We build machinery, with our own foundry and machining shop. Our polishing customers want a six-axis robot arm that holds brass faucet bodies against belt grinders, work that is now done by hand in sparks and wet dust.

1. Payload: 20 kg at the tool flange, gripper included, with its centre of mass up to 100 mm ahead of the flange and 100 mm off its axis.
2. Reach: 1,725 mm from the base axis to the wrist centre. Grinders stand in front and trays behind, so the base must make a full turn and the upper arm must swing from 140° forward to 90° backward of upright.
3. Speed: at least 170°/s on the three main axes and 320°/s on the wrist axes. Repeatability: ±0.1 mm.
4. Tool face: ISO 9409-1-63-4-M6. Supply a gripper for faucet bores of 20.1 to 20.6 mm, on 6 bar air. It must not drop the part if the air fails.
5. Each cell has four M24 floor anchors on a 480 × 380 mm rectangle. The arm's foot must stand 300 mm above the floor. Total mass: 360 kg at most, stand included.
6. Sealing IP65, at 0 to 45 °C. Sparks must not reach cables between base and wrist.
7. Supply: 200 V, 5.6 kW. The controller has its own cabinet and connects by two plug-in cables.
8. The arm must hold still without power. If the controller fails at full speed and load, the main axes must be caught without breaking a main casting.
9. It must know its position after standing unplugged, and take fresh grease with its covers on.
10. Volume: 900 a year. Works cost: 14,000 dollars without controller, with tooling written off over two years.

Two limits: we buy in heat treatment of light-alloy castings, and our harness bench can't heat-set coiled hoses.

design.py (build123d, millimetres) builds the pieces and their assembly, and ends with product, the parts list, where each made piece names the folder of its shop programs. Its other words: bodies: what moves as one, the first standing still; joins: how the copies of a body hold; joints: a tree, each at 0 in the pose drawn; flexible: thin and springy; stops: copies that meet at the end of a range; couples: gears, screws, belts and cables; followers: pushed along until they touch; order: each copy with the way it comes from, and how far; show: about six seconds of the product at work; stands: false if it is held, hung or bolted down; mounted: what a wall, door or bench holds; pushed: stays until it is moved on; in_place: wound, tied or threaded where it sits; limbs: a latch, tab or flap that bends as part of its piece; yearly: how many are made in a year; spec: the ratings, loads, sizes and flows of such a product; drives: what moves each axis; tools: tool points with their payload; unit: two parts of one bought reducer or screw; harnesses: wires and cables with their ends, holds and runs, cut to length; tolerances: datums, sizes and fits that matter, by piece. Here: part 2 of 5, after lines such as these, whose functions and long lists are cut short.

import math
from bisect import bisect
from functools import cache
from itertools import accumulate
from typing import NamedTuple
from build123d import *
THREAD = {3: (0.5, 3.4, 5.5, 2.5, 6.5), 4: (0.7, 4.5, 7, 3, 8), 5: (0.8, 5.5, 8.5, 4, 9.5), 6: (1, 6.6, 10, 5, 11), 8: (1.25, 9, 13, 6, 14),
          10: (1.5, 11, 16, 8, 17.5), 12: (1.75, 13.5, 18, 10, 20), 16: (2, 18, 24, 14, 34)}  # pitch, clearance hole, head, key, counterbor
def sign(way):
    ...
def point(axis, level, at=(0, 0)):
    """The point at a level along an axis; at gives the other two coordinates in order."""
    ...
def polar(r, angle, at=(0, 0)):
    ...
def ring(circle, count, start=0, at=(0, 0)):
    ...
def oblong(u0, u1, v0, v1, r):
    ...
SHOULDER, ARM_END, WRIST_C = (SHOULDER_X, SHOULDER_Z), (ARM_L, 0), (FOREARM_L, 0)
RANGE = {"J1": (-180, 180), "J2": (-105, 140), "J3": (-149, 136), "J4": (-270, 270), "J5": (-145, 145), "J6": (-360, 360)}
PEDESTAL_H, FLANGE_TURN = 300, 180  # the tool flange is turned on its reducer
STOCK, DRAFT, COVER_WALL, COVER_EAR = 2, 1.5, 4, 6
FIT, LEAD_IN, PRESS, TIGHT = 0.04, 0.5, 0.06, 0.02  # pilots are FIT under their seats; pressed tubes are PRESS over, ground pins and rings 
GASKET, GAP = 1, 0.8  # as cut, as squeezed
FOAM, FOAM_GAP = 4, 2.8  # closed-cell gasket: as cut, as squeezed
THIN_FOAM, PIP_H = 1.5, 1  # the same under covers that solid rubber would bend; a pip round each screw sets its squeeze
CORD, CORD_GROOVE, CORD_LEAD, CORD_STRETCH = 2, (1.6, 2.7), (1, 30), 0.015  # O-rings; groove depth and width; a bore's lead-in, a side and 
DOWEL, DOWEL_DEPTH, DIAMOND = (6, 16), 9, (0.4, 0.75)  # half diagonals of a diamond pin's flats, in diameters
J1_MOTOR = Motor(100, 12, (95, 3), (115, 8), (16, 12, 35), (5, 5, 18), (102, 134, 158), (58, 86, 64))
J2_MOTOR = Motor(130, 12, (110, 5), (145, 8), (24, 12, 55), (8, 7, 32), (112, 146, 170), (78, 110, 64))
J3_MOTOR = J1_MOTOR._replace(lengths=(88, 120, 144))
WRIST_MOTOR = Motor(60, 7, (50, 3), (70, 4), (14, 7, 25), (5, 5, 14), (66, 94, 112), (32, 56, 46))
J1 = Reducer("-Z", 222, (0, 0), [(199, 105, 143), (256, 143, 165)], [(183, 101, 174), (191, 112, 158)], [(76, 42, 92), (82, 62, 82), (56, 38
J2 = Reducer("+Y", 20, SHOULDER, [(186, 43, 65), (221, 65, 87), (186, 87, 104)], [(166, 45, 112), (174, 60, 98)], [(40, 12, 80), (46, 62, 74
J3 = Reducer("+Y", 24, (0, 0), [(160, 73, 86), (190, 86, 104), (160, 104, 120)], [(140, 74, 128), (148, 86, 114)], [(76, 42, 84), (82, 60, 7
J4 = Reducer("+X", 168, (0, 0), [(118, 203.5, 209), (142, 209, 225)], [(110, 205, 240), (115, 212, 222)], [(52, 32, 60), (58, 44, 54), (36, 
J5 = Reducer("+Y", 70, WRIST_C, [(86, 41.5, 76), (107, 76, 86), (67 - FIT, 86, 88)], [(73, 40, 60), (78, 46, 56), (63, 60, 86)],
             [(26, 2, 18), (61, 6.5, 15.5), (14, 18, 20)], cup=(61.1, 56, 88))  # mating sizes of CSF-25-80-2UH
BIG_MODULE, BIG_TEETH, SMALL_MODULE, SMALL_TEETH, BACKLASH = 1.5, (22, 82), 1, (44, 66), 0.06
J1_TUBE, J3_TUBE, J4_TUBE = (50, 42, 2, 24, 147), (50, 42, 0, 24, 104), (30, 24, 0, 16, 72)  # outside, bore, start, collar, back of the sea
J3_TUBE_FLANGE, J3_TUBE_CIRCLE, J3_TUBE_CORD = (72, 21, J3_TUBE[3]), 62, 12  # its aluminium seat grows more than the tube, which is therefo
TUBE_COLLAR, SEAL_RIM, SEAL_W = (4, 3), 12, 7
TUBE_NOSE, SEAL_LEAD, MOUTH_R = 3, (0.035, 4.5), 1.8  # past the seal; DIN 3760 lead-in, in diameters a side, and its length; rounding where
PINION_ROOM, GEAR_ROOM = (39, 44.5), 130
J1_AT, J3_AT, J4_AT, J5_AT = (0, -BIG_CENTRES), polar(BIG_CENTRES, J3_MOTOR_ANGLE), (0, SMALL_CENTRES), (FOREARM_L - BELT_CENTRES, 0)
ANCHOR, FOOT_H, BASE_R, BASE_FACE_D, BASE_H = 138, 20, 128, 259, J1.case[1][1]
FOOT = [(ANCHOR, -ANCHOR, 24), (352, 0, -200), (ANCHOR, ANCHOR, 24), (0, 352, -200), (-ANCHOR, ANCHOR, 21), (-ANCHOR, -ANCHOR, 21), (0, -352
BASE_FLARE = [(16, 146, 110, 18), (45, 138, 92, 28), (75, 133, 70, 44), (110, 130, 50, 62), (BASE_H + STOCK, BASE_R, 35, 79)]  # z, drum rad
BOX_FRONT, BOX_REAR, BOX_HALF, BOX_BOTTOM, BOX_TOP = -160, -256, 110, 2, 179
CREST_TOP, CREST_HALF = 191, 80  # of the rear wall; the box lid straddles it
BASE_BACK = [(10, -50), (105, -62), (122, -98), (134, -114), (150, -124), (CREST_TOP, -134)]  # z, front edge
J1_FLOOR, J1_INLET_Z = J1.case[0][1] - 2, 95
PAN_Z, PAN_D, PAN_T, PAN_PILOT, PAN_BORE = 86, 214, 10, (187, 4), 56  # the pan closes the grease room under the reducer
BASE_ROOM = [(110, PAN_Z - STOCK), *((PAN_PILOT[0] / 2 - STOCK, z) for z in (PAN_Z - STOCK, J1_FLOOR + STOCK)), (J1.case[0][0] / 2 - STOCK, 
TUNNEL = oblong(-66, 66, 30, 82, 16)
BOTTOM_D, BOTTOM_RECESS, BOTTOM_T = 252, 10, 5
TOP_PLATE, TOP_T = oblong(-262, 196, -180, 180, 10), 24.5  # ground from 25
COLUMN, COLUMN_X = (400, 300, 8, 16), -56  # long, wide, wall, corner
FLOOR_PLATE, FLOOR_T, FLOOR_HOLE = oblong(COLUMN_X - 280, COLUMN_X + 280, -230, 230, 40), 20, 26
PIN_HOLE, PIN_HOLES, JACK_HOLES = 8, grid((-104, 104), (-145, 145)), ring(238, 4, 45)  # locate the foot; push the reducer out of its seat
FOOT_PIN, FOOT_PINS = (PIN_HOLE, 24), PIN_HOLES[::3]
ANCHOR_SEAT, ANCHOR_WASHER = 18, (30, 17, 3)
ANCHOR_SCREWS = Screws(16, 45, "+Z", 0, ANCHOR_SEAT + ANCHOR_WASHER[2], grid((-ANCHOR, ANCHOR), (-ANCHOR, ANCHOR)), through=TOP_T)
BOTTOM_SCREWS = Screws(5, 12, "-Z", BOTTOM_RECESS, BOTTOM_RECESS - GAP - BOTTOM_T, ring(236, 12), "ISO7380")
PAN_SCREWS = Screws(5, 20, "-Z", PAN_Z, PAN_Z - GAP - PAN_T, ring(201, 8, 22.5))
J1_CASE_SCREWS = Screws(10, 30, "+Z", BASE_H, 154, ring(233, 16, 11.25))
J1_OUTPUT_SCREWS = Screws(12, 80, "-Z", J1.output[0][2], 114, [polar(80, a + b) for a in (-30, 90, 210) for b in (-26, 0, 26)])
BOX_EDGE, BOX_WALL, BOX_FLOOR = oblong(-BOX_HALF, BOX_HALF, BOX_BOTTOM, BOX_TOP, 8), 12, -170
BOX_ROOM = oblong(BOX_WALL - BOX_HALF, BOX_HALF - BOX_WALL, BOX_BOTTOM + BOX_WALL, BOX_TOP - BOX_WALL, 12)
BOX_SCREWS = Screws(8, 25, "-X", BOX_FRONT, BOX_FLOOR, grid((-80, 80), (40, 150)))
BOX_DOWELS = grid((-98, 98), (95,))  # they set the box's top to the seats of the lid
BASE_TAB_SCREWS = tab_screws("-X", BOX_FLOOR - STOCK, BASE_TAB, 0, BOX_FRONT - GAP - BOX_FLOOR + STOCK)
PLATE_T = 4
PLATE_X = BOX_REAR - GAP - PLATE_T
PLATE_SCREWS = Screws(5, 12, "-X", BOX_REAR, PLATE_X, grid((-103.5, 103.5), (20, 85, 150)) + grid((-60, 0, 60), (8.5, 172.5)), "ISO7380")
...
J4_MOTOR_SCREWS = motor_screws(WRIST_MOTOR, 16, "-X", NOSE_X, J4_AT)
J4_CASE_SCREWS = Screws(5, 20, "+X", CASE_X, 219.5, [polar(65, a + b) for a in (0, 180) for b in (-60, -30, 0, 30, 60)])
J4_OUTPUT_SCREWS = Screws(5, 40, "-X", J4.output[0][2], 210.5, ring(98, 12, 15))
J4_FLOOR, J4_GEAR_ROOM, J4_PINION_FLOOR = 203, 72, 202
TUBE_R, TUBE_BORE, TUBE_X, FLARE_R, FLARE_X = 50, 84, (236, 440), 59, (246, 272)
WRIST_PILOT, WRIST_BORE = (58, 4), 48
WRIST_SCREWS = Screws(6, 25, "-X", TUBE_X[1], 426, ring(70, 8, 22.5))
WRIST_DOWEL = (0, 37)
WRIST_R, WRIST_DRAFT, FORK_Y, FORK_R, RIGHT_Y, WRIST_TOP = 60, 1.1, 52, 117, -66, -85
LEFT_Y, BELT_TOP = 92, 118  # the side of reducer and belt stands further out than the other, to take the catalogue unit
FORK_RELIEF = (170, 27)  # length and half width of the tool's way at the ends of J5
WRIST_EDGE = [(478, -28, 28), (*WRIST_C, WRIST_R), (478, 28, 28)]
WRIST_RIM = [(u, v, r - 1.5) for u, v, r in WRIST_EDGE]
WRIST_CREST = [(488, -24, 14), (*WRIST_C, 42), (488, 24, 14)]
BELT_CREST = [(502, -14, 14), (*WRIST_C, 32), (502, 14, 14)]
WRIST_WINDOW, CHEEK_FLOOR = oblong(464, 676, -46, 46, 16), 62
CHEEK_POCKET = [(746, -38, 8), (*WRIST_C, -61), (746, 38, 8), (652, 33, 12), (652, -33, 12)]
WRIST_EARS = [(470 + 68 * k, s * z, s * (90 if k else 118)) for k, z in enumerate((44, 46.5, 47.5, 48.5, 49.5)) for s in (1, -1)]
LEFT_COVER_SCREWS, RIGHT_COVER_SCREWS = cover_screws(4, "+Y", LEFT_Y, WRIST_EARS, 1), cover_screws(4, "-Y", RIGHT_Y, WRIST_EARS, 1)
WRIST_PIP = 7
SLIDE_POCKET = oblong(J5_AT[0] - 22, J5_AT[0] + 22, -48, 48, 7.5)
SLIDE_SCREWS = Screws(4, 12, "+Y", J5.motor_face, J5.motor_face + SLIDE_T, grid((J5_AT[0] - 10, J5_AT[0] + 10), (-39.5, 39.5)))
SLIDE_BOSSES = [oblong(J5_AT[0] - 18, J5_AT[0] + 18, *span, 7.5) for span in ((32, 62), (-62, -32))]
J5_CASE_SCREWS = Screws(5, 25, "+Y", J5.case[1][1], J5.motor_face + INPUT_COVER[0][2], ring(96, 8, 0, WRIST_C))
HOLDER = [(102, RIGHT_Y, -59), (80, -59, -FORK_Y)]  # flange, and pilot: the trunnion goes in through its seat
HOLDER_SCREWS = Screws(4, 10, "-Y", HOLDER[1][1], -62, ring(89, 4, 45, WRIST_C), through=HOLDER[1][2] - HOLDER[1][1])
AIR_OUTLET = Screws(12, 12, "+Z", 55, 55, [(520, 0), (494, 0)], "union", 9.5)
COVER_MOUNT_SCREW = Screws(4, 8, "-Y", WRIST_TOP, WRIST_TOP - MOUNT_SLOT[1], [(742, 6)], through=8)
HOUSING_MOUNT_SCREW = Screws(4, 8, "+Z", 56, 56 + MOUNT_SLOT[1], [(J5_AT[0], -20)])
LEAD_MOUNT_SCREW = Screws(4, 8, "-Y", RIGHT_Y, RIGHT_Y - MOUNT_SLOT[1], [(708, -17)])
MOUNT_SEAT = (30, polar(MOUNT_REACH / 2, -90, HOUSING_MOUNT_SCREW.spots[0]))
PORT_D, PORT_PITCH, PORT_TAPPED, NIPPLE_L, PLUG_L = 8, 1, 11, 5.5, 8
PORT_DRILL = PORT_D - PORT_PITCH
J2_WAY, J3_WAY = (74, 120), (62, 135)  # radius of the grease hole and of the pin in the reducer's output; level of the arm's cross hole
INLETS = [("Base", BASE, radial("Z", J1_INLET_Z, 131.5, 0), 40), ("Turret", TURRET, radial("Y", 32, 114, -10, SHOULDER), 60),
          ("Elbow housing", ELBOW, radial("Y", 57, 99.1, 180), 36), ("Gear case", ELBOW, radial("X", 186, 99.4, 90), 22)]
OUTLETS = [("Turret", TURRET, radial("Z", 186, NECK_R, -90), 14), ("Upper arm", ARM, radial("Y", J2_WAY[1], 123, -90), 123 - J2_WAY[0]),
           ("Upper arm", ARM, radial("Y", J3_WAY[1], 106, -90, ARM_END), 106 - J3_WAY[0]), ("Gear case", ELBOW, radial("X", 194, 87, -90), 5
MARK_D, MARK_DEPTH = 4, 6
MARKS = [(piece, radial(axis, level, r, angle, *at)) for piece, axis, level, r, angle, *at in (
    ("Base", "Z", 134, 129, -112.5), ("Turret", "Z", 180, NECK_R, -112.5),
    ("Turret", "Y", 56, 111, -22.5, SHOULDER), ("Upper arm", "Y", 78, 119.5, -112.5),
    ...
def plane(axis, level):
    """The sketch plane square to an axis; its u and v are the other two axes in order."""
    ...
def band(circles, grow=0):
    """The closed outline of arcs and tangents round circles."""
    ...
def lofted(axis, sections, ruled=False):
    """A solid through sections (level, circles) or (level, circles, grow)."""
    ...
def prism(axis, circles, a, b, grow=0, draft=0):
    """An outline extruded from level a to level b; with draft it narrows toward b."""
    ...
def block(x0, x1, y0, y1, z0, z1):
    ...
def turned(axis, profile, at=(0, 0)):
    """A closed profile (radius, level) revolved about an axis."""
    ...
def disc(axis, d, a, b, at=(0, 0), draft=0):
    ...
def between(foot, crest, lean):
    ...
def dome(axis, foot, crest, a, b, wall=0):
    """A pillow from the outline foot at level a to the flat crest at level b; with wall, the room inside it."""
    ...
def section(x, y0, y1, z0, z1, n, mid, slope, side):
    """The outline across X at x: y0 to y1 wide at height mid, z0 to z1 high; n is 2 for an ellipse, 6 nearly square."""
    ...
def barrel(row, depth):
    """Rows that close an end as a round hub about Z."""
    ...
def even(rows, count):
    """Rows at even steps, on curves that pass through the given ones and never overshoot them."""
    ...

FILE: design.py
def body(rows, at, count, wall=0, start=0, end=0, side=0):
    """A smooth solid along X through rows (x, y0, y1, z0, z1, n, mid), with hubs of radius start and end; with wall, the room inside it."""
    def near(rows):
        return [(rows[max(k - 1, 0)], rows[min(k + 1, len(rows) - 1)]) for k in range(len(rows))]

    rows = [(r[0], *(r[i] + wall * math.hypot(1, (b[i] - a[i]) / (b[0] - a[0])) * (1 if i % 2 else -1) for i in range(1, 5)), *r[5:]) for r, (a, b) in zip(rows, near(rows))]
    if start:
        rows = barrel((rows[0][0] + wall, *rows[0][1:]), start - wall) + rows[1:]
    if end:
        rows = rows[:-1] + barrel((rows[-1][0] - wall, *rows[-1][1:]), wall - end)[::-1]
    rows = even(rows, count)
    steep = [min(math.hypot(1, max(abs(b[1] - a[1]), abs(b[2] - a[2])) / (b[0] - a[0])), 4) for a, b in near(rows)]
    return Solid.make_loft([at * section(*r, math.tan(math.radians(DRAFT)) * s, side) for r, s in zip(rows, steep)])


def cut(*solids):
    """Takes solids, or lists of them, out of the part that is being built."""
    for item in solids:
        add(item, mode=Mode.SUBTRACT)


def beyond(way, level):
    """All that lies past a level: what a facing cut takes."""
    return disc(way[1], 2400, level, level + sign(way) * 400)


def drafted(axis, circles, a, mid, b, grow=0, draft=DRAFT):
    """An outline that narrows both ways from the parting at mid; with a negative draft, a window."""
    slope = math.tan(math.radians(draft))
    return lofted(axis, [(level, circles, grow - abs(level - mid) * slope) for level in (a, mid, b)], True)


def seat(axis, d, mouth, floor, at=(0, 0)):
    """A bore with a lead-in at its mouth."""
    inward = math.copysign(LEAD_IN, floor - mouth)
    return turned(axis, [(0, mouth - inward), (d / 2 + 2 * LEAD_IN, mouth - inward), (d / 2, mouth + inward), (d / 2, floor), (0, floor)], at)


def cord_seat(axis, d, mouth, floor, at=(0, 0)):
    """A bore that an O-ring enters: its lead-in is flat, and wider than the ring."""
    side, angle = CORD_LEAD
    inward = math.copysign(side / math.tan(math.radians(angle)), floor - mouth)
    return turned(axis, [(0, mouth - inward), (d / 2 + 2 * side, mouth - inward), (d / 2, mouth + inward), (d / 2, floor), (0, floor)], at)


def cord_groove(axis, d, level):
    root, half = d / 2 - CORD_GROOVE[0], CORD_GROOVE[1] / 2
    return turned(axis, [(root, level - half), (d / 2 + 1, level - half), (d / 2 + 1, level + half), (root, level + half)])


def spigot(axis, d, root, tip, at=(0, 0)):
    """A pilot with a lead-in at its tip."""
    return turned(axis, [(0, root), (d / 2, root), (d / 2, tip - math.copysign(LEAD_IN, tip - root)), (d / 2 - LEAD_IN, tip), (0, tip)], at)


def drilled(axis, d, mouth, floor, at):
    return turned(axis, [(0, mouth), (d / 2, mouth), (d / 2, floor), (0, floor + math.copysign(0.3 * d, floor - mouth))], at)


def tapped(screws):
    """The threads of a set of screws, with the drilled depth under them."""
    axis, down, r = screws.way[1], -sign(screws.way), screws.d / 2
    top, thread, floor, core = screws.face - down * 0.01, screws.face + down * screws.tap_depth, screws.face + down * screws.drill_depth, r - THREAD[screws.d][0] / 2
    steps = [(r, thread + down * 0.01), (0, thread + down * 0.01)] if screws.through else [(r, thread), (core, thread), (core, floor), (0, floor + down * 0.6 * core)]
    return [turned(axis, [(0, top), (r, top), *steps], at) for at in screws.spots]


def cleared(screws, top=None):
    """The clearance holes of a set of screws, counterbored from level top."""
    up, (_, hole, _, _, bore) = sign(screws.way), THREAD[screws.d]
    head = [(hole / 2, screws.seat + up), (0, screws.seat + up)] if top is None else [(hole / 2, screws.seat), (bore / 2, screws.seat), (bore / 2, top + up), (0, top + up)]
    return [turned(screws.way[1], [(0, screws.face - up), (hole / 2, screws.face - up), *head], at) for at in screws.spots]


def posts(axis, spots, d, a, b, draft=0):
    return [disc(axis, d, a, b, at[:2], draft) for at in spots]


def side_holes(piece):
    """The grease ports and zero marks of a piece."""
    ports = [place * hole for name, _, place, depth in INLETS + OUTLETS if name == piece for hole in (disc("Z", PORT_D, 2, -PORT_TAPPED), drilled("Z", PORT_DRILL, 2, -depth, (0, 0)))]
    return ports + [place * drilled("Z", MARK_D, 2, -MARK_DEPTH, (0, 0)) for name, place in MARKS if name == piece]


def dowel_holes(way, face, spots):
    return [drilled(way[1], DOWEL[0], face + sign(way), face - sign(way) * DOWEL_DEPTH, at) for at in spots]


def grease_way(way, at=(0, 0)):
    """Where the grease leaves a reducer's output, and the pin that keeps this hole in line with the arm's."""
    return ring(2 * way[0], 2, -90, at)


def rounded_bore(axis, d, a, b):
    """Bores the part that is being built from end to end, and rounds both mouths."""
    cut(disc(axis, d, a, b))
    fillet(edges().filter_by(GeomType.CIRCLE).group_by(SortBy.RADIUS)[0], MOUTH_R)


def scallops(screws, ears, top, wall=0):
    """The recesses for a cover's screw heads; with wall, the bosses behind them."""
    r = THREAD[screws.d][4] / 2 + 0.5 + wall
    start = screws.face - sign(screws.way) * 4 if wall else screws.seat
    return [prism(screws.way[1], [(u, v, r), (*polar(24, out, (u, v)), r + 3)], start, top, draft=-2.5) for u, v, out in ears]


def toothed(module, teeth):
    """The face of an involute spur gear with a tooth on +x."""
    pitch, alpha = module * teeth / 2, math.radians(20)
    base, root, tip = pitch * math.cos(alpha), pitch - 1.25 * module, pitch + module

    def half(r):
        roll = math.acos(min(base / r, 1))
        return math.degrees((math.pi * module / 2 - BACKLASH) / (2 * pitch) + math.tan(alpha) - alpha - math.tan(roll) + roll)

    form, edges = max(base, root + 0.35 * module), []
    foot = min(half(form) + math.degrees(0.2 * module / root), 170 / teeth)
    for k in range(teeth):
        a = 360 * k / teeth
        for s in (-1, 1):
            flank = [polar(r, a + s * half(r)) for r in (form, pitch, tip)]
            edges += [Edge.make_line(polar(root, a + s * foot), flank[0]), Edge.make_three_point_arc(*flank)]
        edges += [Edge.make_line(polar(tip, a - half(tip)), polar(tip, a + half(tip))), Edge.make_line(polar(root, a + foot), polar(root, a + 360 / teeth - foot))]
    return Face(Wire(edges))


def pushed(face, axis, a, b):
    """A face of the XY plane, extruded from level a to level b."""
    return Solid.extrude(plane(axis, a) * face, point(axis, b - a))


def face_at(part, axis, level):
    """The largest plane face of a part at a level."""
    k = "XYZ".index(axis)
    return max((f for f in part.faces().filter_by(plane(axis, level)) if abs(tuple(f.center())[k] - level) < 0.01), key=lambda f: f.area)


# ---------------------------------------------------------------- pedestal


def make_pedestal_top():
    with BuildPart() as top:
        add(prism("Z", TOP_PLATE, 0, -TOP_T))
        cut(tapped(ANCHOR_SCREWS) + [drilled("Z", PIN_HOLE, 1, -FOOT_PIN[1] / 2 - 1, at) for at in FOOT_PINS])
    return top.part


def make_pedestal_column():
    long, wide, wall, corner = COLUMN
    with BuildPart() as column:
        with BuildSketch():
            RectangleRounded(long, wide, corner)
            RectangleRounded(long - 2 * wall, wide - 2 * wall, corner - wall, mode=Mode.SUBTRACT)
        extrude(amount=PEDESTAL_H - TOP_T - FLOOR_T)
    return column.part


def make_pedestal_foot():
    with BuildPart() as foot:
        add(prism("Z", FLOOR_PLATE, 0, FLOOR_T))
        cut(posts("Z", FLOOR_PLATE, FLOOR_HOLE, 0, FLOOR_T))
    return foot.part


# ---------------------------------------------------------------- base
# Each casting is its skin less its room, both with stock; make_ then machines it.


def base_skin():
    with BuildPart() as skin:
        add(prism("Z", FOOT, -STOCK, FOOT_H, draft=3))
        add(lofted("Z", [(z, [(0, 0, r), (toe, -toe, tip), (0, 0, r), (toe, toe, tip)]) for z, r, toe, tip in BASE_FLARE]))
        add(lofted("Z", [(z, oblong(BOX_FRONT - STOCK, front, 1 - BOX_HALF, BOX_HALF - 1, 8), (CREST_TOP - z) / 55) for z, front in BASE_BACK], True))
        cut(disc("Z", BASE_FACE_D + 2, BASE_H + STOCK + 0.5, CREST_TOP + 1, draft=-DRAFT))
    return skin.part


def base_room():
    low, high = -STOCK - 1, BASE_H + STOCK + 1
    with BuildPart() as room:
        add(turned("Z", [(0, low), (BASE_ROOM[0][0], low), *BASE_ROOM, (BASE_ROOM[-1][0], high), (0, high)]))
        add(prism("X", TUNNEL, -60, BOX_FRONT - 7))
        add(disc("Z", BOTTOM_D + 3, low, BOTTOM_RECESS - STOCK))
    return room.part


def ear_seat(side):
    return oblong(BOX_FRONT - 14, -116, *sorted((side * CREST_HALF, side * (BOX_HALF + 14))), 12)


def make_base():
    with BuildPart() as base:
        add(base_skin())
        cut(base_room(), beyond("-Z", 0), beyond("-X", BOX_FRONT), disc("Z", BASE_FACE_D, BASE_H, CREST_TOP))
        cut(cord_seat("Z", J1.case[0][0], BASE_H, J1_FLOOR), disc("Z", BOTTOM_D + 2, -1, BOTTOM_RECESS), *side_holes("Base"))
        cut(disc("Z", PAN_D + 3, 0, PAN_Z), seat("Z", PAN_PILOT[0], PAN_Z, J1_FLOOR + 1), tapped(PAN_SCREWS), dowel_holes("-X", BOX_FRONT, BOX_DOWELS))
        cut([prism("Z", ear_seat(side), LID_EAR_SCREWS.face, CREST_TOP + 1) for side in (1, -1)], tapped(LID_EAR_SCREWS))
        cut(cleared(ANCHOR_SCREWS._replace(seat=ANCHOR_SEAT), FOOT_H + 8))
        cut(tapped(J1_CASE_SCREWS) + tapped(BOTTOM_SCREWS) + tapped(BOX_SCREWS) + posts("Z", PIN_HOLES + JACK_HOLES, PIN_HOLE, 0, BASE_H))
    return base.part


def make_grease_pan():
    """Carries the lip seal that runs on the J1 cable tube."""
    under, top = PAN_SCREWS.seat, PAN_Z - GAP
    with BuildPart() as pan:
        add([disc("Z", PAN_D, under, top), spigot("Z", PAN_PILOT[0] - FIT, top, top + PAN_PILOT[1])])
        cut(disc("Z", PAN_BORE, under, top + PAN_PILOT[1]), seat("Z", J1_TUBE[0] + SEAL_RIM, under, under + SEAL_W), cleared(PAN_SCREWS))
    return pan.part


def make_bottom_plate():
    with BuildPart() as plate:
        with BuildSketch(plane("Z", BOTTOM_SCREWS.seat)):
            Circle(BOTTOM_D / 2)
        extrude(amount=BOTTOM_T)
        cut(cleared(BOTTOM_SCREWS))
    return plate.part


def box_skin():
    return prism("X", oblong(-BOX_HALF, BOX_HALF, BOX_BOTTOM, BOX_TOP + STOCK, 8), BOX_FRONT + STOCK, BOX_REAR - STOCK, 1.5, 1.1)


def box_room():
    with BuildPart() as room:
        add(lofted("X", [(BOX_REAR - STOCK - 1, BOX_ROOM), (BOX_FLOOR - 6, BOX_ROOM, -2.2), (BOX_FLOOR - STOCK, BOX_ROOM, -6)], True))
        add(prism("X", TUNNEL, BOX_FLOOR - 3, BOX_FRONT + STOCK + 1, draft=3))
    return room.part


def make_connector_box():
    with BuildPart() as box:
        add(box_skin())
        cut(box_room(), beyond("+X", BOX_FRONT - GAP), beyond("-X", BOX_REAR), beyond("+Z", BOX_TOP), prism("Z", LID_WINDOW, BOX_TOP + 1, BOX_TOP - 20))
        cut(cleared(BOX_SCREWS, BOX_FLOOR - STOCK) + tapped(PLATE_SCREWS) + tapped(SPACERS) + tapped(BASE_TAB_SCREWS) + dowel_holes("+X", BOX_FRONT - GAP, BOX_DOWELS))
        cut(prism("X", EARTH_SEAT, BOX_FLOOR, BOX_FLOOR - STOCK - 1), tapped(EARTH_BAR_SCREWS))
    return box.part


def make_connector_plate():
    with BuildPart() as plate:
        add(prism("X", BOX_EDGE, PLATE_X, PLATE_X + PLATE_T))
        cut([Pos(0, *at) * prism("X", SOCKET_WINDOW, PLATE_X, PLATE_X + PLATE_T) for at in SOCKETS])
        cut(cleared(PLATE_SCREWS) + tapped(SOCKET_SCREWS) + tapped(EARTH_SCREW) + posts("X", AIR_INLETS.spots, INLET_HOLE, PLATE_X, PLATE_X + PLATE_T))
    return plate.part


def lid_blank(stock=0):
    with BuildPart() as blank:
        add(prism("Z", LID, LID_UNDER, LID_TOP))
        cut(prism("Z", LID_NOTCH, LID_UNDER, LID_TOP, -stock), disc("Z", LID_RELIEF, LID_UNDER, LID_TOP))
    return blank.part


def lid_track():
    return oblong(SLIDER_X - TRACK[0] / 2, SLIDER_X + TRACK[0] / 2, -TRACK[1] / 2, TRACK[1] / 2, 4)


def make_box_lid():
    """The ends of its track take the buffers' blow."""
    with BuildPart() as lid:
        add(lid_blank())
        cut(prism("Z", LID_STEP, BOX_TOP, BOX_TOP + FOAM_GAP), prism("Z", LID_APRON, APRON_Z, LID_TOP), prism("Z", lid_track(), TRACK_FLOOR, LID_TOP))
        cut(cleared(LID_EAR_SCREWS, APRON_Z) + tapped(KEEPER_SCREWS), disc("Y", TRACK_DRAIN, -BOX_HALF, BOX_HALF, DRAIN_AT))
    return lid.part


def make_stop_slider():
    """The turret's lug pushes it squarely along its track, so that J1 makes a full turn before a buffer meets the end."""
    rear, front, half, top = SLIDER_NOSE
    with BuildPart() as slider:
        with Locations((SLIDER_X, 0, TRACK_FLOOR)):
            Box(TRACK[0] - SLIDER_PLAY, 2 * SLIDER_HALF, TRACK[2] - SLIDER_PLAY, align=(Align.CENTER, Align.CENTER, Align.MIN))
        add(block(SLIDER_X, front, -SLIDER_HALF, SLIDER_HALF, APRON_Z + SLIDER_PLAY, LID_TOP - SLIDER_PLAY))
        add(block(rear, front, -half, half, LID_TOP - SLIDER_PLAY, top))
        cut([prism("Z", relief, APRON_Z, LID_TOP) for relief in SLIDER_RELIEFS], *map(tapped, SLIDER_THREADS))
    return slider.part


def make_stop_keeper():
    """Keeps the slider in its track."""
    with BuildPart() as keeper:
        with BuildSketch(plane("Z", LID_TOP)):
            add(Face(band(KEEPER)))
        extrude(amount=KEEPER_T)
        cut(cleared(KEEPER_SCREWS))
    return keeper.part


def buffer_cup(outside, bore, long):
    with BuildPart() as buffer:
        Cylinder(outside / 2, long, align=(Align.CENTER, Align.CENTER, Align.MIN))
        with Locations(plane("Z", long)):
            CounterBoreHole(THREAD[BUFFER_SCREW.d][1] / 2, bore / 2, long - BUFFER_FLOOR)
    return buffer.part


def make_stop_buffer():
    return buffer_cup(*BUFFER)


def flat_gasket(outline, opening, screws, dowels=()):
    axis, up = screws.way[1], sign(screws.way)
    low, high = screws.face + up * (GAP - GASKET) / 2, screws.face + up * (GAP + GASKET) / 2
    with BuildPart() as gasket:
        add(prism(axis, outline, low, high))
        cut(prism(axis, opening, low, high), posts(axis, [*screws.spots, *dowels], THREAD[screws.d][1], low, high))
    return gasket.part


def make_bottom_gasket():
    return flat_gasket([(0, 0, BOTTOM_D / 2)], [(0, 0, BASE_ROOM[0][0])], BOTTOM_SCREWS)


def make_pan_gasket():
    return flat_gasket([(0, 0, PAN_D / 2)], [(0, 0, PAN_PILOT[0] / 2 + 0.2)], PAN_SCREWS)


def make_box_gasket():
    return flat_gasket(oblong(4 - BOX_HALF, BOX_HALF - 4, 12, BOX_TOP - 1, 8), TUNNEL, BOX_SCREWS, BOX_DOWELS)


def make_plate_gasket():
    return flat_gasket(BOX_EDGE, BOX_ROOM, PLATE_SCREWS)


def make_lid_gasket():
    with BuildPart() as gasket:
        with BuildSketch(plane("Z", BOX_TOP + FOAM_GAP / 2)):
            add(Face(band(LID_GASKET)))
            add(Face(band(LID_WINDOW)), mode=Mode.SUBTRACT)
        extrude(amount=FOAM / 2, both=True)
    return gasket.part


# ---------------------------------------------------------------- turret


def turret_half(side, level, wall=0):
    """The left (1) or right (-1) half of the turret, from the plane y = level."""
    rows = [(*edge, -depth, depth, n, level) for edge, (depth, n) in zip(TURRET_EDGE, TURRET_LEFT if side > 0 else TURRET_RIGHT)]
    return body(rows, Plane((0, 0, 0), (0, 0, 1), (0, 1, 0)), 32, wall, end=HUB_R, side=side)


def arm_swing(wall=0):
    """The scoop in the turret in which the upper arm swings."""
    steps = [(HUB_Y - 3 - wall, 0, wall / 2), (72 - wall * 0.7, 0.45, wall * 0.8), (86 - wall / 2, 0.8, wall), (104, 1, wall), (200, 1, wall + 4)]
    return lofted("Y", [(y, between(SWING_FLOOR, SWING, lean), grow) for y, lean, grow in steps], True)


def turret_skin():
    with BuildPart() as skin:
        add(turret_half(1, -STOCK))
        cut(arm_swing())
        add(disc("Y", J2.case[1][0] + 2.5, 22, HUB_Y + STOCK, SHOULDER, DRAFT))
        for angle in J2_SPARE_STOPS:
            pad = [(*polar(r, angle + a, SHOULDER), STOP_BOSS_R) for r, a in ((J2_STOP_R, -5.5), (J2_STOP_R, 5.5), (96, 20), (96, -20))]
            add(prism("Y", pad, -STOCK, HUB_Y + STOCK, draft=DRAFT))
        add(prism("Y", J2_STOP_SEAT + [(*polar(100, J2_STOP + a, SHOULDER), STOP_BOSS_R) for a in (24, -24)], -STOCK, HUB_Y + STOCK, draft=DRAFT))
        add(prism("Y", SIDE_BOSS, 60, SIDE_Y + STOCK, 2, DRAFT))
        add(turned("Z", [(0, NECK_Z - 5), (NECK_R, NECK_Z - STOCK), (NECK_R, 194), (NECK_R + 4, 198), (DRUM_R + 3, DRUM_Z), (DRUM_R + 3, FLOOR_Z), (0, FLOOR_Z)]))
        add(drafted("Y", oblong(140, LUG_R, DRUM_Z - 1, FLOOR_Z - 1, 3), -LUG_HALF, -STOCK, LUG_HALF))
        add(prism("Z", J1_PAD, FLOOR_Z - 1, J1.motor_face + STOCK))
        cut(disc("Y", J2.case[0][0] - 2 * STOCK, HUB_Y + STOCK + 1, J2_FLOOR, SHOULDER, DRAFT), block(-200, 200, -STOCK - 1, 0, FLOOR_Z, FLOOR_Z + 18))
    return skin.part


def turret_room():
    with BuildPart() as room:
        add(turret_half(1, -STOCK - 1, TURRET_WALL))
        cut(arm_swing(TURRET_WALL), beyond("-Z", FLOOR_Z), disc("Y", 2 * (J2_STOP_R + STOP_BOSS_R), 32, 200, SHOULDER), disc("Y", 2 * HUB_R + 10, J2.motor_face - STOCK, 41, SHOULDER))
        cut(prism("Y", oblong(*TURRET_RIB[:2], FLOOR_Z - 20, TURRET_RIB[2], 6), -10, 30), posts("Y", TURRET_EARS, 16, -10, 24))
        add(prism("Y", SIDE_BOSS, 66, SIDE_Y + STOCK + 1, -SIDE_RIM))
        add(disc("Y", J2_MOTOR.pilot[0] - 2 * STOCK, 0, J2_FLOOR + 1, SHOULDER))
        for d, top in ((J1_TUBE[0], J1.motor_face + 5), (GEAR_ROOM, J1.motor_face - J1_TUBE[3]), (J1.output[0][0], J1.output[0][2])):
            add(disc("Z", d - 3 * STOCK, NECK_Z - 6, top - STOCK))
        add(disc("Z", PINION_ROOM[0] - 3 * STOCK, J1.motor_face - PINION_ROOM[1] + STOCK, J1.motor_face + 5, J1_AT))
    return room.part


def make_turret():
    with BuildPart() as turret:
        add(turret_skin())
        cut(turret_room(), block(-200, 320, -STOCK - 1, 0, FLOOR_Z + 1, 640), beyond("+Y", SIDE_Y), disc("Y", 2 * (J2_STOP_R + STOP_BOSS_R), HUB_Y, HUB_Y + 4, SHOULDER))
        # J1: reducer seat, gear rooms, tube seat and motor pad
        cut(beyond("-Z", NECK_Z), seat("Z", J1.output[0][0], NECK_Z, J1.output[0][2]), disc("Z", GEAR_ROOM, NECK_Z, J1.motor_face - J1_TUBE[3]))
        cut(seat("Z", J1_TUBE[0], J1.motor_face - J1_TUBE[3], J1.motor_face + 3), prism("Z", J1_PAD, J1.motor_face, J1.motor_face + 3, 1))
        cut(seat("Z", J1_MOTOR.pilot[0], J1.motor_face, J1.motor_face - 3.5, J1_AT), disc("Z", PINION_ROOM[0], J1.motor_face, J1.motor_face - PINION_ROOM[1], J1_AT))
        # J2: seats of stop, reducer and motor
        cut(prism("Y", J2_STOP_SEAT, HUB_Y, HUB_Y + 4), [drilled("Y", STOP_DOWEL[0], HUB_Y + 1, HUB_Y - STOP_DOWEL[1] / 2 - 1, at) for at in J2_STOP_DOWELS])
        cut(cord_seat("Y", J2.case[0][0], HUB_Y, J2_FLOOR, SHOULDER), disc("Y", J2_RECESS, 0, J2.motor_face, SHOULDER), seat("Y", J2_MOTOR.pilot[0], J2.motor_face, J2_FLOOR + 1, SHOULDER))
        cut([hole for screws in (J1_OUTPUT_SCREWS, J1_MOTOR_SCREWS, J2_MOTOR_SCREWS, J2_CASE_SCREWS, J2_STOP_SCREWS, J2_SPARE_HOLES, TURRET_COVER_SCREWS, TURRET_TAB_SCREWS, DUCT_SCREWS, J1_VENTS) for hole in tapped(screws)])
        cut([drilled("Y", 5, SIDE_Y, SIDE_Y - SIDE_THROUGH, at) for at in DUCT_SCREWS.spots[1::2]], dowel_holes("+Y", SIDE_Y, DUCT_DOWELS), *side_holes("Turret"))
    return turret.part


def cover_casting(skin, room, screws, ears, top):
    """A cover's outside with the recesses for its screws, and its hollow with their bosses."""
    with BuildPart() as hollow:
        add(room)
        cut(*scallops(screws, ears, top, COVER_WALL))
    with BuildPart() as cover:
        add(skin)
        cut(scallops(screws, ears, top))
    return cover.part, hollow.part


def dome_casting(foot, crest, top, screws, ears):
    axis, up = screws.way[1], sign(screws.way)
    rim = screws.face + up * (GAP - STOCK)
    return cover_casting(dome(axis, foot, crest, rim, top), dome(axis, foot, crest, rim, top, COVER_WALL), screws, ears, top + up)


def machined_cover(casting, screws, ears, pip=0):
    """With pip, it stands on a pip of that diameter round each screw."""
    axis, up, (skin, room) = screws.way[1], sign(screws.way), casting
    rim = screws.face + up * (PIP_H if pip else GAP)
    with BuildPart() as cover:
        add(skin)
        cut(room, beyond("+-"[up > 0] + axis, rim))
        if pip:
            add(posts(axis, ears, pip, rim, screws.face))
        cut(cleared(screws._replace(spots=[e[:2] for e in ears])))
    return cover.part


def cover_gasket(cover, screws):
    """Has the shape of its cover's rim."""
    axis, up = screws.way[1], sign(screws.way)
    rim = face_at(cover, axis, screws.face + up * GAP)
    with BuildPart() as gasket:
        extrude(rim.translate(point(axis, up * (GASKET - GAP) / 2)), GASKET, point(axis, -up))
    return gasket.part

@cache
def turret_cover_casting():
    rim = STOCK - GAP
    skin, room = cover_casting(turret_half(-1, rim), turret_half(-1, rim + 1, COVER_WALL + 0.5), TURRET_COVER_SCREWS, TURRET_EARS, TURRET_FLAT - 1)
    with BuildPart() as cover:
        add(skin)
        cut(beyond("-Z", FLOOR_Z + STRIP_GAP), beyond("-Y", TURRET_FLAT))
    with BuildPart() as hollow:
        add(room)
        cut(beyond("-Y", TURRET_FLAT + COVER_WALL))
    return cover.part, hollow.part


@cache
def make_turret_cover():
    return machined_cover(turret_cover_casting(), TURRET_COVER_SCREWS, TURRET_EARS)


def make_turret_gasket():
    return cover_gasket(make_turret_cover(), TURRET_COVER_SCREWS)


def make_turret_strip():
    """Foam between the turret's floor and the lower edge of its cover."""
    edge = face_at(make_turret_cover(), "Z", FLOOR_Z + STRIP_GAP)
    with BuildPart() as strip:
        extrude(edge.translate((0, 0, (STRIP_T - STRIP_GAP) / 2)), STRIP_T, (0, 0, -1))
    return strip.part


def stop_end(side, long=STOP_SIZE[0], mitre=STOP_MITRE):
    """The middle of a block's mitred end, with its z outward."""
    return Plane((side * long / 2, 0, STOP_SIZE[2] / 2), polar(1, 90 - side * mitre), polar(side, -side * mitre))


def mitred_block(long, mitre):
    (_, wide, high), (_, hole, _, _, bore) = STOP_SIZE, THREAD[STOP_SCREW[0]]
    with BuildPart() as stop:
        Box(long + wide, wide, high, align=(Align.CENTER, Align.CENTER, Align.MIN))
        for side in (1, -1):
            split(bisect_by=stop_end(side, long, mitre), keep=Keep.BOTTOM)
        with Locations(plane("Z", high)), Locations(*ring(STOP_PITCH, 2)):
            CounterBoreHole(hole / 2, bore / 2, high - STOP_SEAT)
    return stop.part


def make_stop_block():
    with BuildPart() as stop:
        add(mitred_block(STOP_SIZE[0], STOP_MITRE))
        cut([buffer_seat(side) * tapped(BUFFER_SCREW)[0] for side in (1, -1)])
    return stop.part


def buffer_seat(side, *size):
    """A buffer stands square to the striker when it is half crushed."""
    return Pos(0, 0, BUFFER_OFFSET[1]) * stop_end(side, *size).location * Pos(BUFFER_OFFSET[0], 0)


def make_buffer_block():
    with BuildPart() as stop:
        add(mitred_block(*BUFFER_BLOCK))
        cut([buffer_seat(side, *BUFFER_BLOCK) * tapped(BUFFER_SCREW)[0] for side in (1, -1)], posts("Z", STOP_DOWELS, STOP_DOWEL[0], 0, STOP_SIZE[2]))
    return stop.part


def make_j2_buffer():
    return buffer_cup(*J2_BUFFER)


def make_j3_buffer():
    return buffer_cup(*J3_BUFFER)


def duct_skin():
    with BuildPart() as skin:
        add(prism("Y", DUCT, DUCT_BACK, DUCT_FACE + STOCK, 0.3, DRAFT))
        add(drafted("Y", SIDE_BOSS, SIDE_Y + GAP - STOCK, DUCT_BACK, DUCT_TAIL, 0.5))
    return skin.part


def duct_room():
    with BuildPart() as room:
        add(lofted("Y", [(SIDE_Y - 2, SIDE_BOSS, -SIDE_RIM), (DUCT_TAIL - 10, SIDE_BOSS, -SIDE_RIM - 1), (DUCT_TAIL - 7, SIDE_BOSS, -SIDE_RIM - 4)], True))
        add([disc("Y", DUCT_OUTLET_D - 2 * STOCK, DUCT_FACE + 3, DUCT_BACK - 1, SHOULDER, 5), disc("Y", DUCT_INLET_D, DUCT_FACE + 3, DUCT_TAIL - 12, DUCT_INLET, 5)])
    return room.part


def make_shoulder_duct():
    with BuildPart() as duct:
        add(duct_skin())
        cut(duct_room(), beyond("-Y", SIDE_Y + GAP), beyond("+Y", DUCT_FACE))
        cut(seat("Y", DUCT_OUTLET_D, DUCT_BACK, DUCT_FACE + 1, SHOULDER), dowel_holes("-Y", SIDE_Y + GAP, DUCT_DOWELS))
        cut(cleared(DUCT_SCREWS, DUCT_FACE) + tapped(DUCT_COVER_SCREWS) + tapped(DUCT_TAB_SCREWS))
    return duct.part


def make_duct_gasket():
    return flat_gasket(SIDE_BOSS, [(u, v, r - SIDE_RIM) for u, v, r in SIDE_BOSS], DUCT_SCREWS, DUCT_DOWELS)


def sleeve_profile(stock=0):
    """The outside of the seal sleeve: lead-in, the land that the lip runs on, and the pressed end."""
    r, tight = DUCT_SEAL[0] / 2, (DUCT_OUTLET_D + SLEEVE_PRESS) / 2
    return [(r - SLEEVE_LEAD[0], SLEEVE_END), (r + stock, SLEEVE_END + SLEEVE_LEAD[1] * (1 + stock / SLEEVE_LEAD[0])), (r + stock, DUCT_BACK), (tight, DUCT_BACK), (tight, DUCT_FACE - 1), (tight - LEAD_IN, DUCT_FACE)]


def make_seal_sleeve():
    with BuildPart() as sleeve:
        add(turned("Y", [(0, SLEEVE_END), *sleeve_profile(), (0, DUCT_FACE)]))
        rounded_bore("Y", SLEEVE_BORE, SLEEVE_END, DUCT_FACE)
    return sleeve.part


@cache
def duct_cover_casting():
    return dome_casting(DUCT, DUCT_CREST, DUCT_TOP, DUCT_COVER_SCREWS, DUCT_EARS)


@cache
def make_duct_cover():
    return machined_cover(duct_cover_casting(), DUCT_COVER_SCREWS, DUCT_EARS)


def make_duct_cover_gasket():
    return cover_gasket(make_duct_cover(), DUCT_COVER_SCREWS)


# ---------------------------------------------------------------- upper arm


def arm_body(wall=0, chord=0):
    rows = [(x, chord - back, -chord - front, inner, ARM_FACE, ARM_FULL, ARM_MID) for x, front, back, inner in ARM_ROWS]
    return body(rows, Plane((0, 0, 0), (1, 0, 0), (0, 1, 0)), 50, wall, start=ARM_ROWS[0][2], end=ARM_ROWS[-1][2])


def arm_skin():
    with BuildPart() as skin:
        add(arm_body())
        for (outside, inside, rim, floor), at in ((SHOULDER_SKIRT, (0, 0)), (ELBOW_SKIRT, ARM_END)):
            add(disc("Y", outside, ARM_MID - 4, rim, at, 1.1))
            cut(disc("Y", inside, rim - 1, floor, at, DRAFT))
        for striker in J2_STRIKERS:
            add(prism("Y", striker, J2_STRIKER_Y, ARM_MID, draft=-1.1))
        add(prism("Y", HUB_LUG, HUB_LUG_Y, ARM_MID, draft=-1.1))
        add(lofted("Y", zip(J3_STRIKER_Y, (J3_STRIKER, J3_STRIKER_ROOT)), True))
        add(disc("Y", SHOULDER_RING[0], 166, SHOULDER_RING[1] + STOCK, draft=3))
        add(disc("Y", 2 * CAP_R + 4, 146, SHOULDER_RING[1] + STOCK, ARM_END, 3))
        add(prism("Y", HATCH, 160, HATCH_Y + STOCK, 1.5, 3))
        add([prism("Y", [(*p, 9) for p in pad], 169, HATCH_Y + STOCK, 1, 5) for pad in ARM_PADS])
    return skin.part


def arm_room():
    with BuildPart() as room:
        add(arm_body(ARM_WALL, ARM_CHORD))
        cut(disc("Y", SHOULDER_SKIRT[0] + 6, 60, CLAMP_Y + STOCK), disc("Y", ELBOW_SKIRT[0] + 6, 60, J3_OUTPUT_SCREWS.seat + STOCK, ARM_END))
        cut(prism("Y", ARM_TAB_SEAT, 80, ARM_TAB_Y + STOCK))
        cut(posts("Y", HATCH_SCREWS.spots + ARM_PAD_HOLES.spots, 16, 159, 190), posts("Y", CAP_SCREWS.spots, 16, 158, 190))
        add(disc("Y", SHOULDER_OPENING - 2 * STOCK, 150, SHOULDER_RING[1] + STOCK + 1))
        add(disc("Y", ELBOW_OPENING - 2 * STOCK, 150, SHOULDER_RING[1] + STOCK + 1, ARM_END))
        add(prism("Y", HATCH_OPENING, 150, HATCH_Y + STOCK + 1))
    return room.part


def make_upper_arm():
    with BuildPart() as arm:
        add(arm_skin())
        cut(arm_room(), beyond("+Y", SHOULDER_RING[1]), block(90, 900, HATCH_Y, 200, -130, 130), prism("Y", HATCH, HATCH_LAND, HATCH_Y, STOCK))
        add(posts("Y", HATCH_SCREWS.spots, HATCH_PIP, HATCH_LAND, HATCH_Y))
        cut([disc("Y", SHOULDER_OPENING, CLAMP_Y, 200), disc("Y", ELBOW_OPENING, J3_OUTPUT_SCREWS.seat, 200, ARM_END)])
        cut([seat("Y", J2.output[0][0], SHOULDER_SKIRT[3], J2.output[0][2]), seat("Y", J3.output[0][0], ELBOW_SKIRT[3], J3.output[0][2], ARM_END)])
        cut(disc("Y", J3_TUBE[0] + 2 * SEAL_RIM, 120, 150, ARM_END), prism("Y", ARM_TAB_SEAT, ARM_TAB_Y, ARM_TAB_Y + 3, 2), tapped(ARM_EARTH_SCREW))
        cut(cleared(J2_OUTPUT_SCREWS) + cleared(J3_OUTPUT_SCREWS) + tapped(HATCH_SCREWS) + tapped(ARM_PAD_HOLES) + tapped(ARM_TAB_SCREWS) + tapped(CAP_SCREWS))
        cut(seat("Y", DUCT_SEAL[1], SHOULDER_RING[1], SHOULDER_RING[1] - DUCT_SEAL[2]), *side_holes("Upper arm"))
        for way, face, at in ((J2_WAY, J2.output[0][2], (0, 0)), (J3_WAY, J3.output[0][2], ARM_END)):
            hole, pin = grease_way(way, at)
            cut(drilled("Y", PORT_DRILL - 1, face - 1, way[1] + 1, hole), dowel_holes("-Y", face, [pin]))
    return arm.part


def make_clamp_plate():
    outside, bore, thick = CLAMP_PLATE
    with BuildPart() as plate:
        add(disc("Y", outside, CLAMP_Y, CLAMP_Y + thick))
        cut(disc("Y", bore, CLAMP_Y, CLAMP_Y + thick), cleared(J2_OUTPUT_SCREWS))
    return plate.part


def make_arm_hatch():
    with BuildPart() as hatch:
        add(prism("Y", HATCH, HATCH_Y, HATCH_SCREWS.seat))
        cut(cleared(HATCH_SCREWS))
    return hatch.part


def make_hatch_gasket():
    with BuildPart() as gasket:
        with BuildSketch(plane("Y", HATCH_LAND)):
            add(Face(band(HATCH)))
            add(Face(band(HATCH_OPENING)), mode=Mode.SUBTRACT)
            with Locations(*HATCH_SCREWS.spots):
                Circle(HATCH_PIP / 2, mode=Mode.SUBTRACT)
        extrude(amount=-THIN_FOAM)
    return gasket.part


@cache
def arm_cap_casting():
    return dome_casting([(0, 0, CAP_R)], [(0, 0, CAP_CREST_R)], CAP_TOP, CAP_SCREWS, CAP_EARS)


@cache
def make_arm_cap():
    return machined_cover(arm_cap_casting(), CAP_SCREWS, CAP_EARS)


def make_cap_gasket():
    return cover_gasket(make_arm_cap(), CAP_SCREWS)


# ---------------------------------------------------------------- elbow


def elbow_skin():
    with BuildPart() as skin:
        add(dome("Y", ELBOW_EDGE, ELBOW_LEFT, 0, ELBOW_FACE))
        add(prism("Y", ELBOW_EDGE, 0, ELBOW_JOINT - STOCK, draft=1.1))
        add(disc("Y", ELBOW_HUB_D, 8, ELBOW_HUB + STOCK, draft=1.1))
        add(disc("Y", PINION_ROOM[0] + 2 * PINION_WALL, J3.motor_face + PINION_ROOM[1] + PINION_WALL, 52, J3_AT, -3))
        add(prism("Y", [(*p, STOP_BOSS_R) for p in J3_STOP_SCREWS.spots], J3_STOP_Y + STOCK, 52, draft=-3))
        add(lofted("X", [(128, NOSE_ROOT), (146, NOSE), (NOSE_X + STOCK, NOSE)], True))
        add(disc("X", 38, -94, EYE_BOLT.face - STOCK, draft=10))
        cut(disc("Y", J3.case[0][0] - 2 * STOCK, ELBOW_HUB + 3, J3_FLOOR + STOCK, draft=2), disc("Y", GEAR_ROOM - 2 * STOCK, J3_FLOOR + 3, J3.motor_face + J3_TUBE[3] + STOCK, draft=2))
    return skin.part


def elbow_room():
    steps = [(ELBOW_JOINT - STOCK - 1, 0), (4, 0), (18, 0.08), (ELBOW_FLOOR - 4, 0.17), (ELBOW_FLOOR, 0.3)]
    with BuildPart() as room:
        add(lofted("Y", [(y, between(ELBOW_EDGE, ELBOW_LEFT, lean), -ELBOW_WALL) for y, lean in steps], True))
        cut(prism("Y", ELBOW_PAD, J3.motor_face - STOCK, 40), disc("X", 32, -110, EYE_BOLT.face + EYE_BOLT.through))
        cut([prism("Y", [(u, v, ELBOW_BOSS_R), (*polar(16, out, (u, v)), 12)], -200, ELBOW_JOINT + ELBOW_BOSS_L) for u, v, out in ELBOW_EARS])
        for window in NOSE_WINDOWS:
            add(prism("X", window, 126, NOSE_X + STOCK + 1))
    return room.part


def make_elbow_housing():
    gear_floor = J3.motor_face + J3_TUBE[3]
    with BuildPart() as elbow:
        add(elbow_skin())
        cut(elbow_room(), beyond("-Y", ELBOW_JOINT), beyond("+Y", ELBOW_HUB), beyond("+X", NOSE_X), beyond("-X", EYE_BOLT.face))
        cut(prism("Y", J3_STOP_SEAT, J3_STOP_Y, J3_STOP_Y + 8), prism("Y", ELBOW_PAD, J3.motor_face - 3, J3.motor_face, 0.5))
        cut(cord_seat("Y", J3.case[0][0], ELBOW_HUB, J3_FLOOR), disc("Y", GEAR_ROOM, ELBOW_HUB, gear_floor))
        cut(disc("Y", J3_TUBE_FLANGE[0] + 2, ELBOW_HUB, J3_TUBE_SCREWS.face), cord_seat("Y", J3_TUBE[0], J3_TUBE_SCREWS.face, J3.motor_face - 1), tapped(J3_TUBE_SCREWS))
        cut(seat("Y", J3_MOTOR.pilot[0], J3.motor_face, J3.motor_face + 3.5, J3_AT), disc("Y", PINION_ROOM[0], J3.motor_face, J3.motor_face + PINION_ROOM[1], J3_AT))
        cut(posts("X", NOSE_DOWELS, DOWEL[0], NOSE_X, NOSE_X - DOWEL_DEPTH))
        cut([hole for screws in (J3_CASE_SCREWS, J3_MOTOR_SCREWS, J3_STOP_SCREWS, ELBOW_COVER_SCREWS, ELBOW_TAB_SCREWS, NOSE_SCREWS, EYE_BOLT) for hole in tapped(screws)], *side_holes("Elbow housing"))
    return elbow.part


@cache
def elbow_cover_casting():
    return dome_casting([(u, v, r - 1.5) for u, v, r in ELBOW_EDGE], ELBOW_RIGHT, ELBOW_TOP, ELBOW_COVER_SCREWS, ELBOW_EARS)


@cache
def make_elbow_cover():
    return machined_cover(elbow_cover_casting(), ELBOW_COVER_SCREWS, ELBOW_EARS)


def make_elbow_gasket():
    return cover_gasket(make_elbow_cover(), ELBOW_COVER_SCREWS)


def gear_case_casting():
    with BuildPart() as case:
        add(prism("X", NOSE, NOSE_X - STOCK, CASE_X + STOCK, draft=2))
        cut(disc("X", J4_GEAR_ROOM - 2 * STOCK, CASE_X + 3, NOSE_X + J4_TUBE[3] + STOCK, draft=3))
    return case.part


def make_gear_case():
    gear_floor = NOSE_X + J4_TUBE[3]
    with BuildPart() as case:
        add(gear_case_casting())
        cut(beyond("-X", NOSE_X), beyond("+X", CASE_X), cord_seat("X", J4.case[0][0], CASE_X, J4_FLOOR), disc("X", J4_GEAR_ROOM, CASE_X, gear_floor))
        cut(seat("X", J4_TUBE[0], gear_floor, NOSE_X - 1), seat("X", WRIST_MOTOR.pilot[0], NOSE_X, J4_PINION_FLOOR, J4_AT))
        cut(cleared(NOSE_SCREWS, CASE_X) + tapped(J4_CASE_SCREWS) + tapped(J4_MOTOR_SCREWS) + posts("X", NOSE_DOWELS, DOWEL[0], NOSE_X, NOSE_X + DOWEL_DEPTH), *side_holes("Gear case"))
    return case.part


# ---------------------------------------------------------------- forearm and wrist


def forearm_skin():
    rear, front = TUBE_X[0] - 1.8 * STOCK, TUBE_X[1] + WRIST_PILOT[1] + 1.8 * STOCK
    with BuildPart() as skin:
        with BuildSketch():
            with BuildLine():
                Polyline((FLARE_X[0], FLARE_R), (rear - 1, FLARE_R), (rear - 1, 0), (front + 1, 0), (front + 1, TUBE_R), (FLARE_X[1], TUBE_R))
                TangentArc((FLARE_X[1], TUBE_R), (FLARE_X[0], FLARE_R), tangent=(-1, 0))
            make_face()
        revolve(axis=Axis.X)
        add(drafted("Z", oblong(rear, front, -70, 70, 4), -FLARE_R - 1, 0, FLARE_R + 1), mode=Mode.INTERSECT)
    return skin.part


def forearm_room():
    rear, front, wall = TUBE_X[0] - 2 * STOCK - 1, TUBE_X[1] + WRIST_PILOT[1] + 2 * STOCK + 1, WRIST_SCREWS.seat - STOCK
    return turned("X", [(0, rear), (TUBE_BORE / 2, rear), (TUBE_BORE / 2, wall), (WRIST_BORE / 2 - STOCK, wall), (WRIST_BORE / 2 - STOCK, front), (0, front)])


def make_forearm():
    with BuildPart() as forearm:
        add(forearm_skin())
        cut(beyond("-X", TUBE_X[0]), beyond("+X", TUBE_X[1]))
        add(spigot("X", WRIST_PILOT[0] - FIT, TUBE_X[1], TUBE_X[1] + WRIST_PILOT[1]))
        cut(forearm_room(), seat("X", J4.output[0][0], TUBE_X[0], J4.output[0][2]), disc("X", WRIST_BORE, 400, 460), disc("X", TUBE_BORE - 2, 400, WRIST_SCREWS.seat))
        cut(tapped(J4_OUTPUT_SCREWS) + cleared(WRIST_SCREWS) + [drilled("X", DOWEL[0], TUBE_X[1], TUBE_X[1] - DOWEL_DEPTH, WRIST_DOWEL)], *side_holes("Forearm"))
    return forearm.part


def wrist_skin():
    with BuildPart() as skin:
        add(drafted("Y", WRIST_EDGE, RIGHT_Y - STOCK, 0, LEFT_Y + STOCK, draft=WRIST_DRAFT))
        add(turned("X", [(0, TUBE_X[1] - 2 * STOCK), (TUBE_R, TUBE_X[1] - STOCK), (TUBE_R, 446), (TUBE_R + 3, 470), (0, 470)]))
    return skin.part


def wrist_room():
    """The window for the J5 motor, the pocket in the thick cheek, the gap of the fork and the seats on both its sides."""
    right, left = RIGHT_Y - STOCK - 1, LEFT_Y + STOCK + 1
    with BuildPart() as room:
        add(drafted("Y", WRIST_WINDOW, right, 0, left, draft=-WRIST_DRAFT))
        add(prism("Y", CHEEK_POCKET, CHEEK_FLOOR, left, draft=-DRAFT))
        for boss in SLIDE_BOSSES + [[(u, v, 8), (*polar(12, out, (u, v)), 11)] for u, v, out in WRIST_EARS]:
            cut(drafted("Y", boss, right - 1, 0, left + 1, draft=WRIST_DRAFT))
        add(disc("Y", 2 * FORK_R, -FORK_Y, FORK_Y, WRIST_C))
        add([prism("Y", [(*polar(r, end, WRIST_C), FORK_RELIEF[1]) for r in (0, FORK_RELIEF[0])], -FORK_Y, FORK_Y) for end in RANGE["J5"]])
        for d, start, end in ((HOLDER[1][0], right, 0), (J5.case[0][0], 0, left), (J5.case[1][0], J5.case[1][1] + STOCK, left)):
            add(disc("Y", d - 3 * STOCK, start, end, WRIST_C))
    return room.part


def make_wrist_housing():
    with BuildPart() as wrist:
        add(wrist_skin())
        cut(wrist_room(), beyond("+Y", LEFT_Y), beyond("-Y", RIGHT_Y), beyond("-X", TUBE_X[1]), prism("Y", SLIDE_POCKET, J5.motor_face, LEFT_Y + 1))
        cut(seat("X", WRIST_PILOT[0], TUBE_X[1], TUBE_X[1] + WRIST_PILOT[1] + 1), disc("X", WRIST_BORE, TUBE_X[1], 468))
        cut(disc("Y", J5.case[1][0] + 1, J5.case[1][1], LEFT_Y + 1, WRIST_C), seat("Y", J5.case[0][0], J5.case[1][1], 0, WRIST_C))
        cut(disc("Y", HOLDER[0][0] + 1, RIGHT_Y - 1, HOLDER_SCREWS.face, WRIST_C), seat("Y", HOLDER[1][0], HOLDER_SCREWS.face, 0, WRIST_C))
        cut(posts("Z", AIR_OUTLET.spots, 20, AIR_OUTLET.face, WRIST_R), posts("X", [WRIST_DOWEL], DOWEL[0], TUBE_X[1], TUBE_X[1] + DOWEL_DEPTH))
        cut([hole for screws in (WRIST_SCREWS, LEFT_COVER_SCREWS, RIGHT_COVER_SCREWS, SLIDE_SCREWS, J5_CASE_SCREWS, HOLDER_SCREWS, LEAD_MOUNT_SCREW, AIR_OUTLET) for hole in tapped(screws)])
        cut(disc("Z", MOUNT_SEAT[0], HOUSING_MOUNT_SCREW.face, WRIST_R, MOUNT_SEAT[1]), tapped(HOUSING_MOUNT_SCREW), *side_holes("Wrist housing"))
    return wrist.part


@cache
def wrist_cover_casting():
    skin, room = dome_casting(WRIST_RIM, WRIST_CREST, WRIST_TOP, RIGHT_COVER_SCREWS, WRIST_EARS)
    with BuildPart() as hollow:
        add(room)
        cut(posts("Y", COVER_MOUNT_SCREW.spots, 14, WRIST_TOP, WRIST_TOP + COVER_MOUNT_SCREW.through, 5))
    return skin, hollow.part


@cache
def make_wrist_cover():
    with BuildPart() as cover:
        add(machined_cover(wrist_cover_casting(), RIGHT_COVER_SCREWS, WRIST_EARS, WRIST_PIP))
        cut(tapped(COVER_MOUNT_SCREW))
    return cover.part


@cache
def belt_cover_casting():
    return dome_casting(WRIST_RIM, BELT_CREST, BELT_TOP, LEFT_COVER_SCREWS, WRIST_EARS)


def make_belt_cover():
    return machined_cover(belt_cover_casting(), LEFT_COVER_SCREWS, WRIST_EARS, WRIST_PIP)


def make_wrist_gasket():
    """Has the shape of the covers' rim, and lies on the housing."""
    rim = face_at(make_wrist_cover(), "Y", RIGHT_Y - PIP_H)
    with BuildPart() as gasket:
        extrude(rim.translate((0, PIP_H, 0)), THIN_FOAM, (0, -1, 0))
    return gasket.part
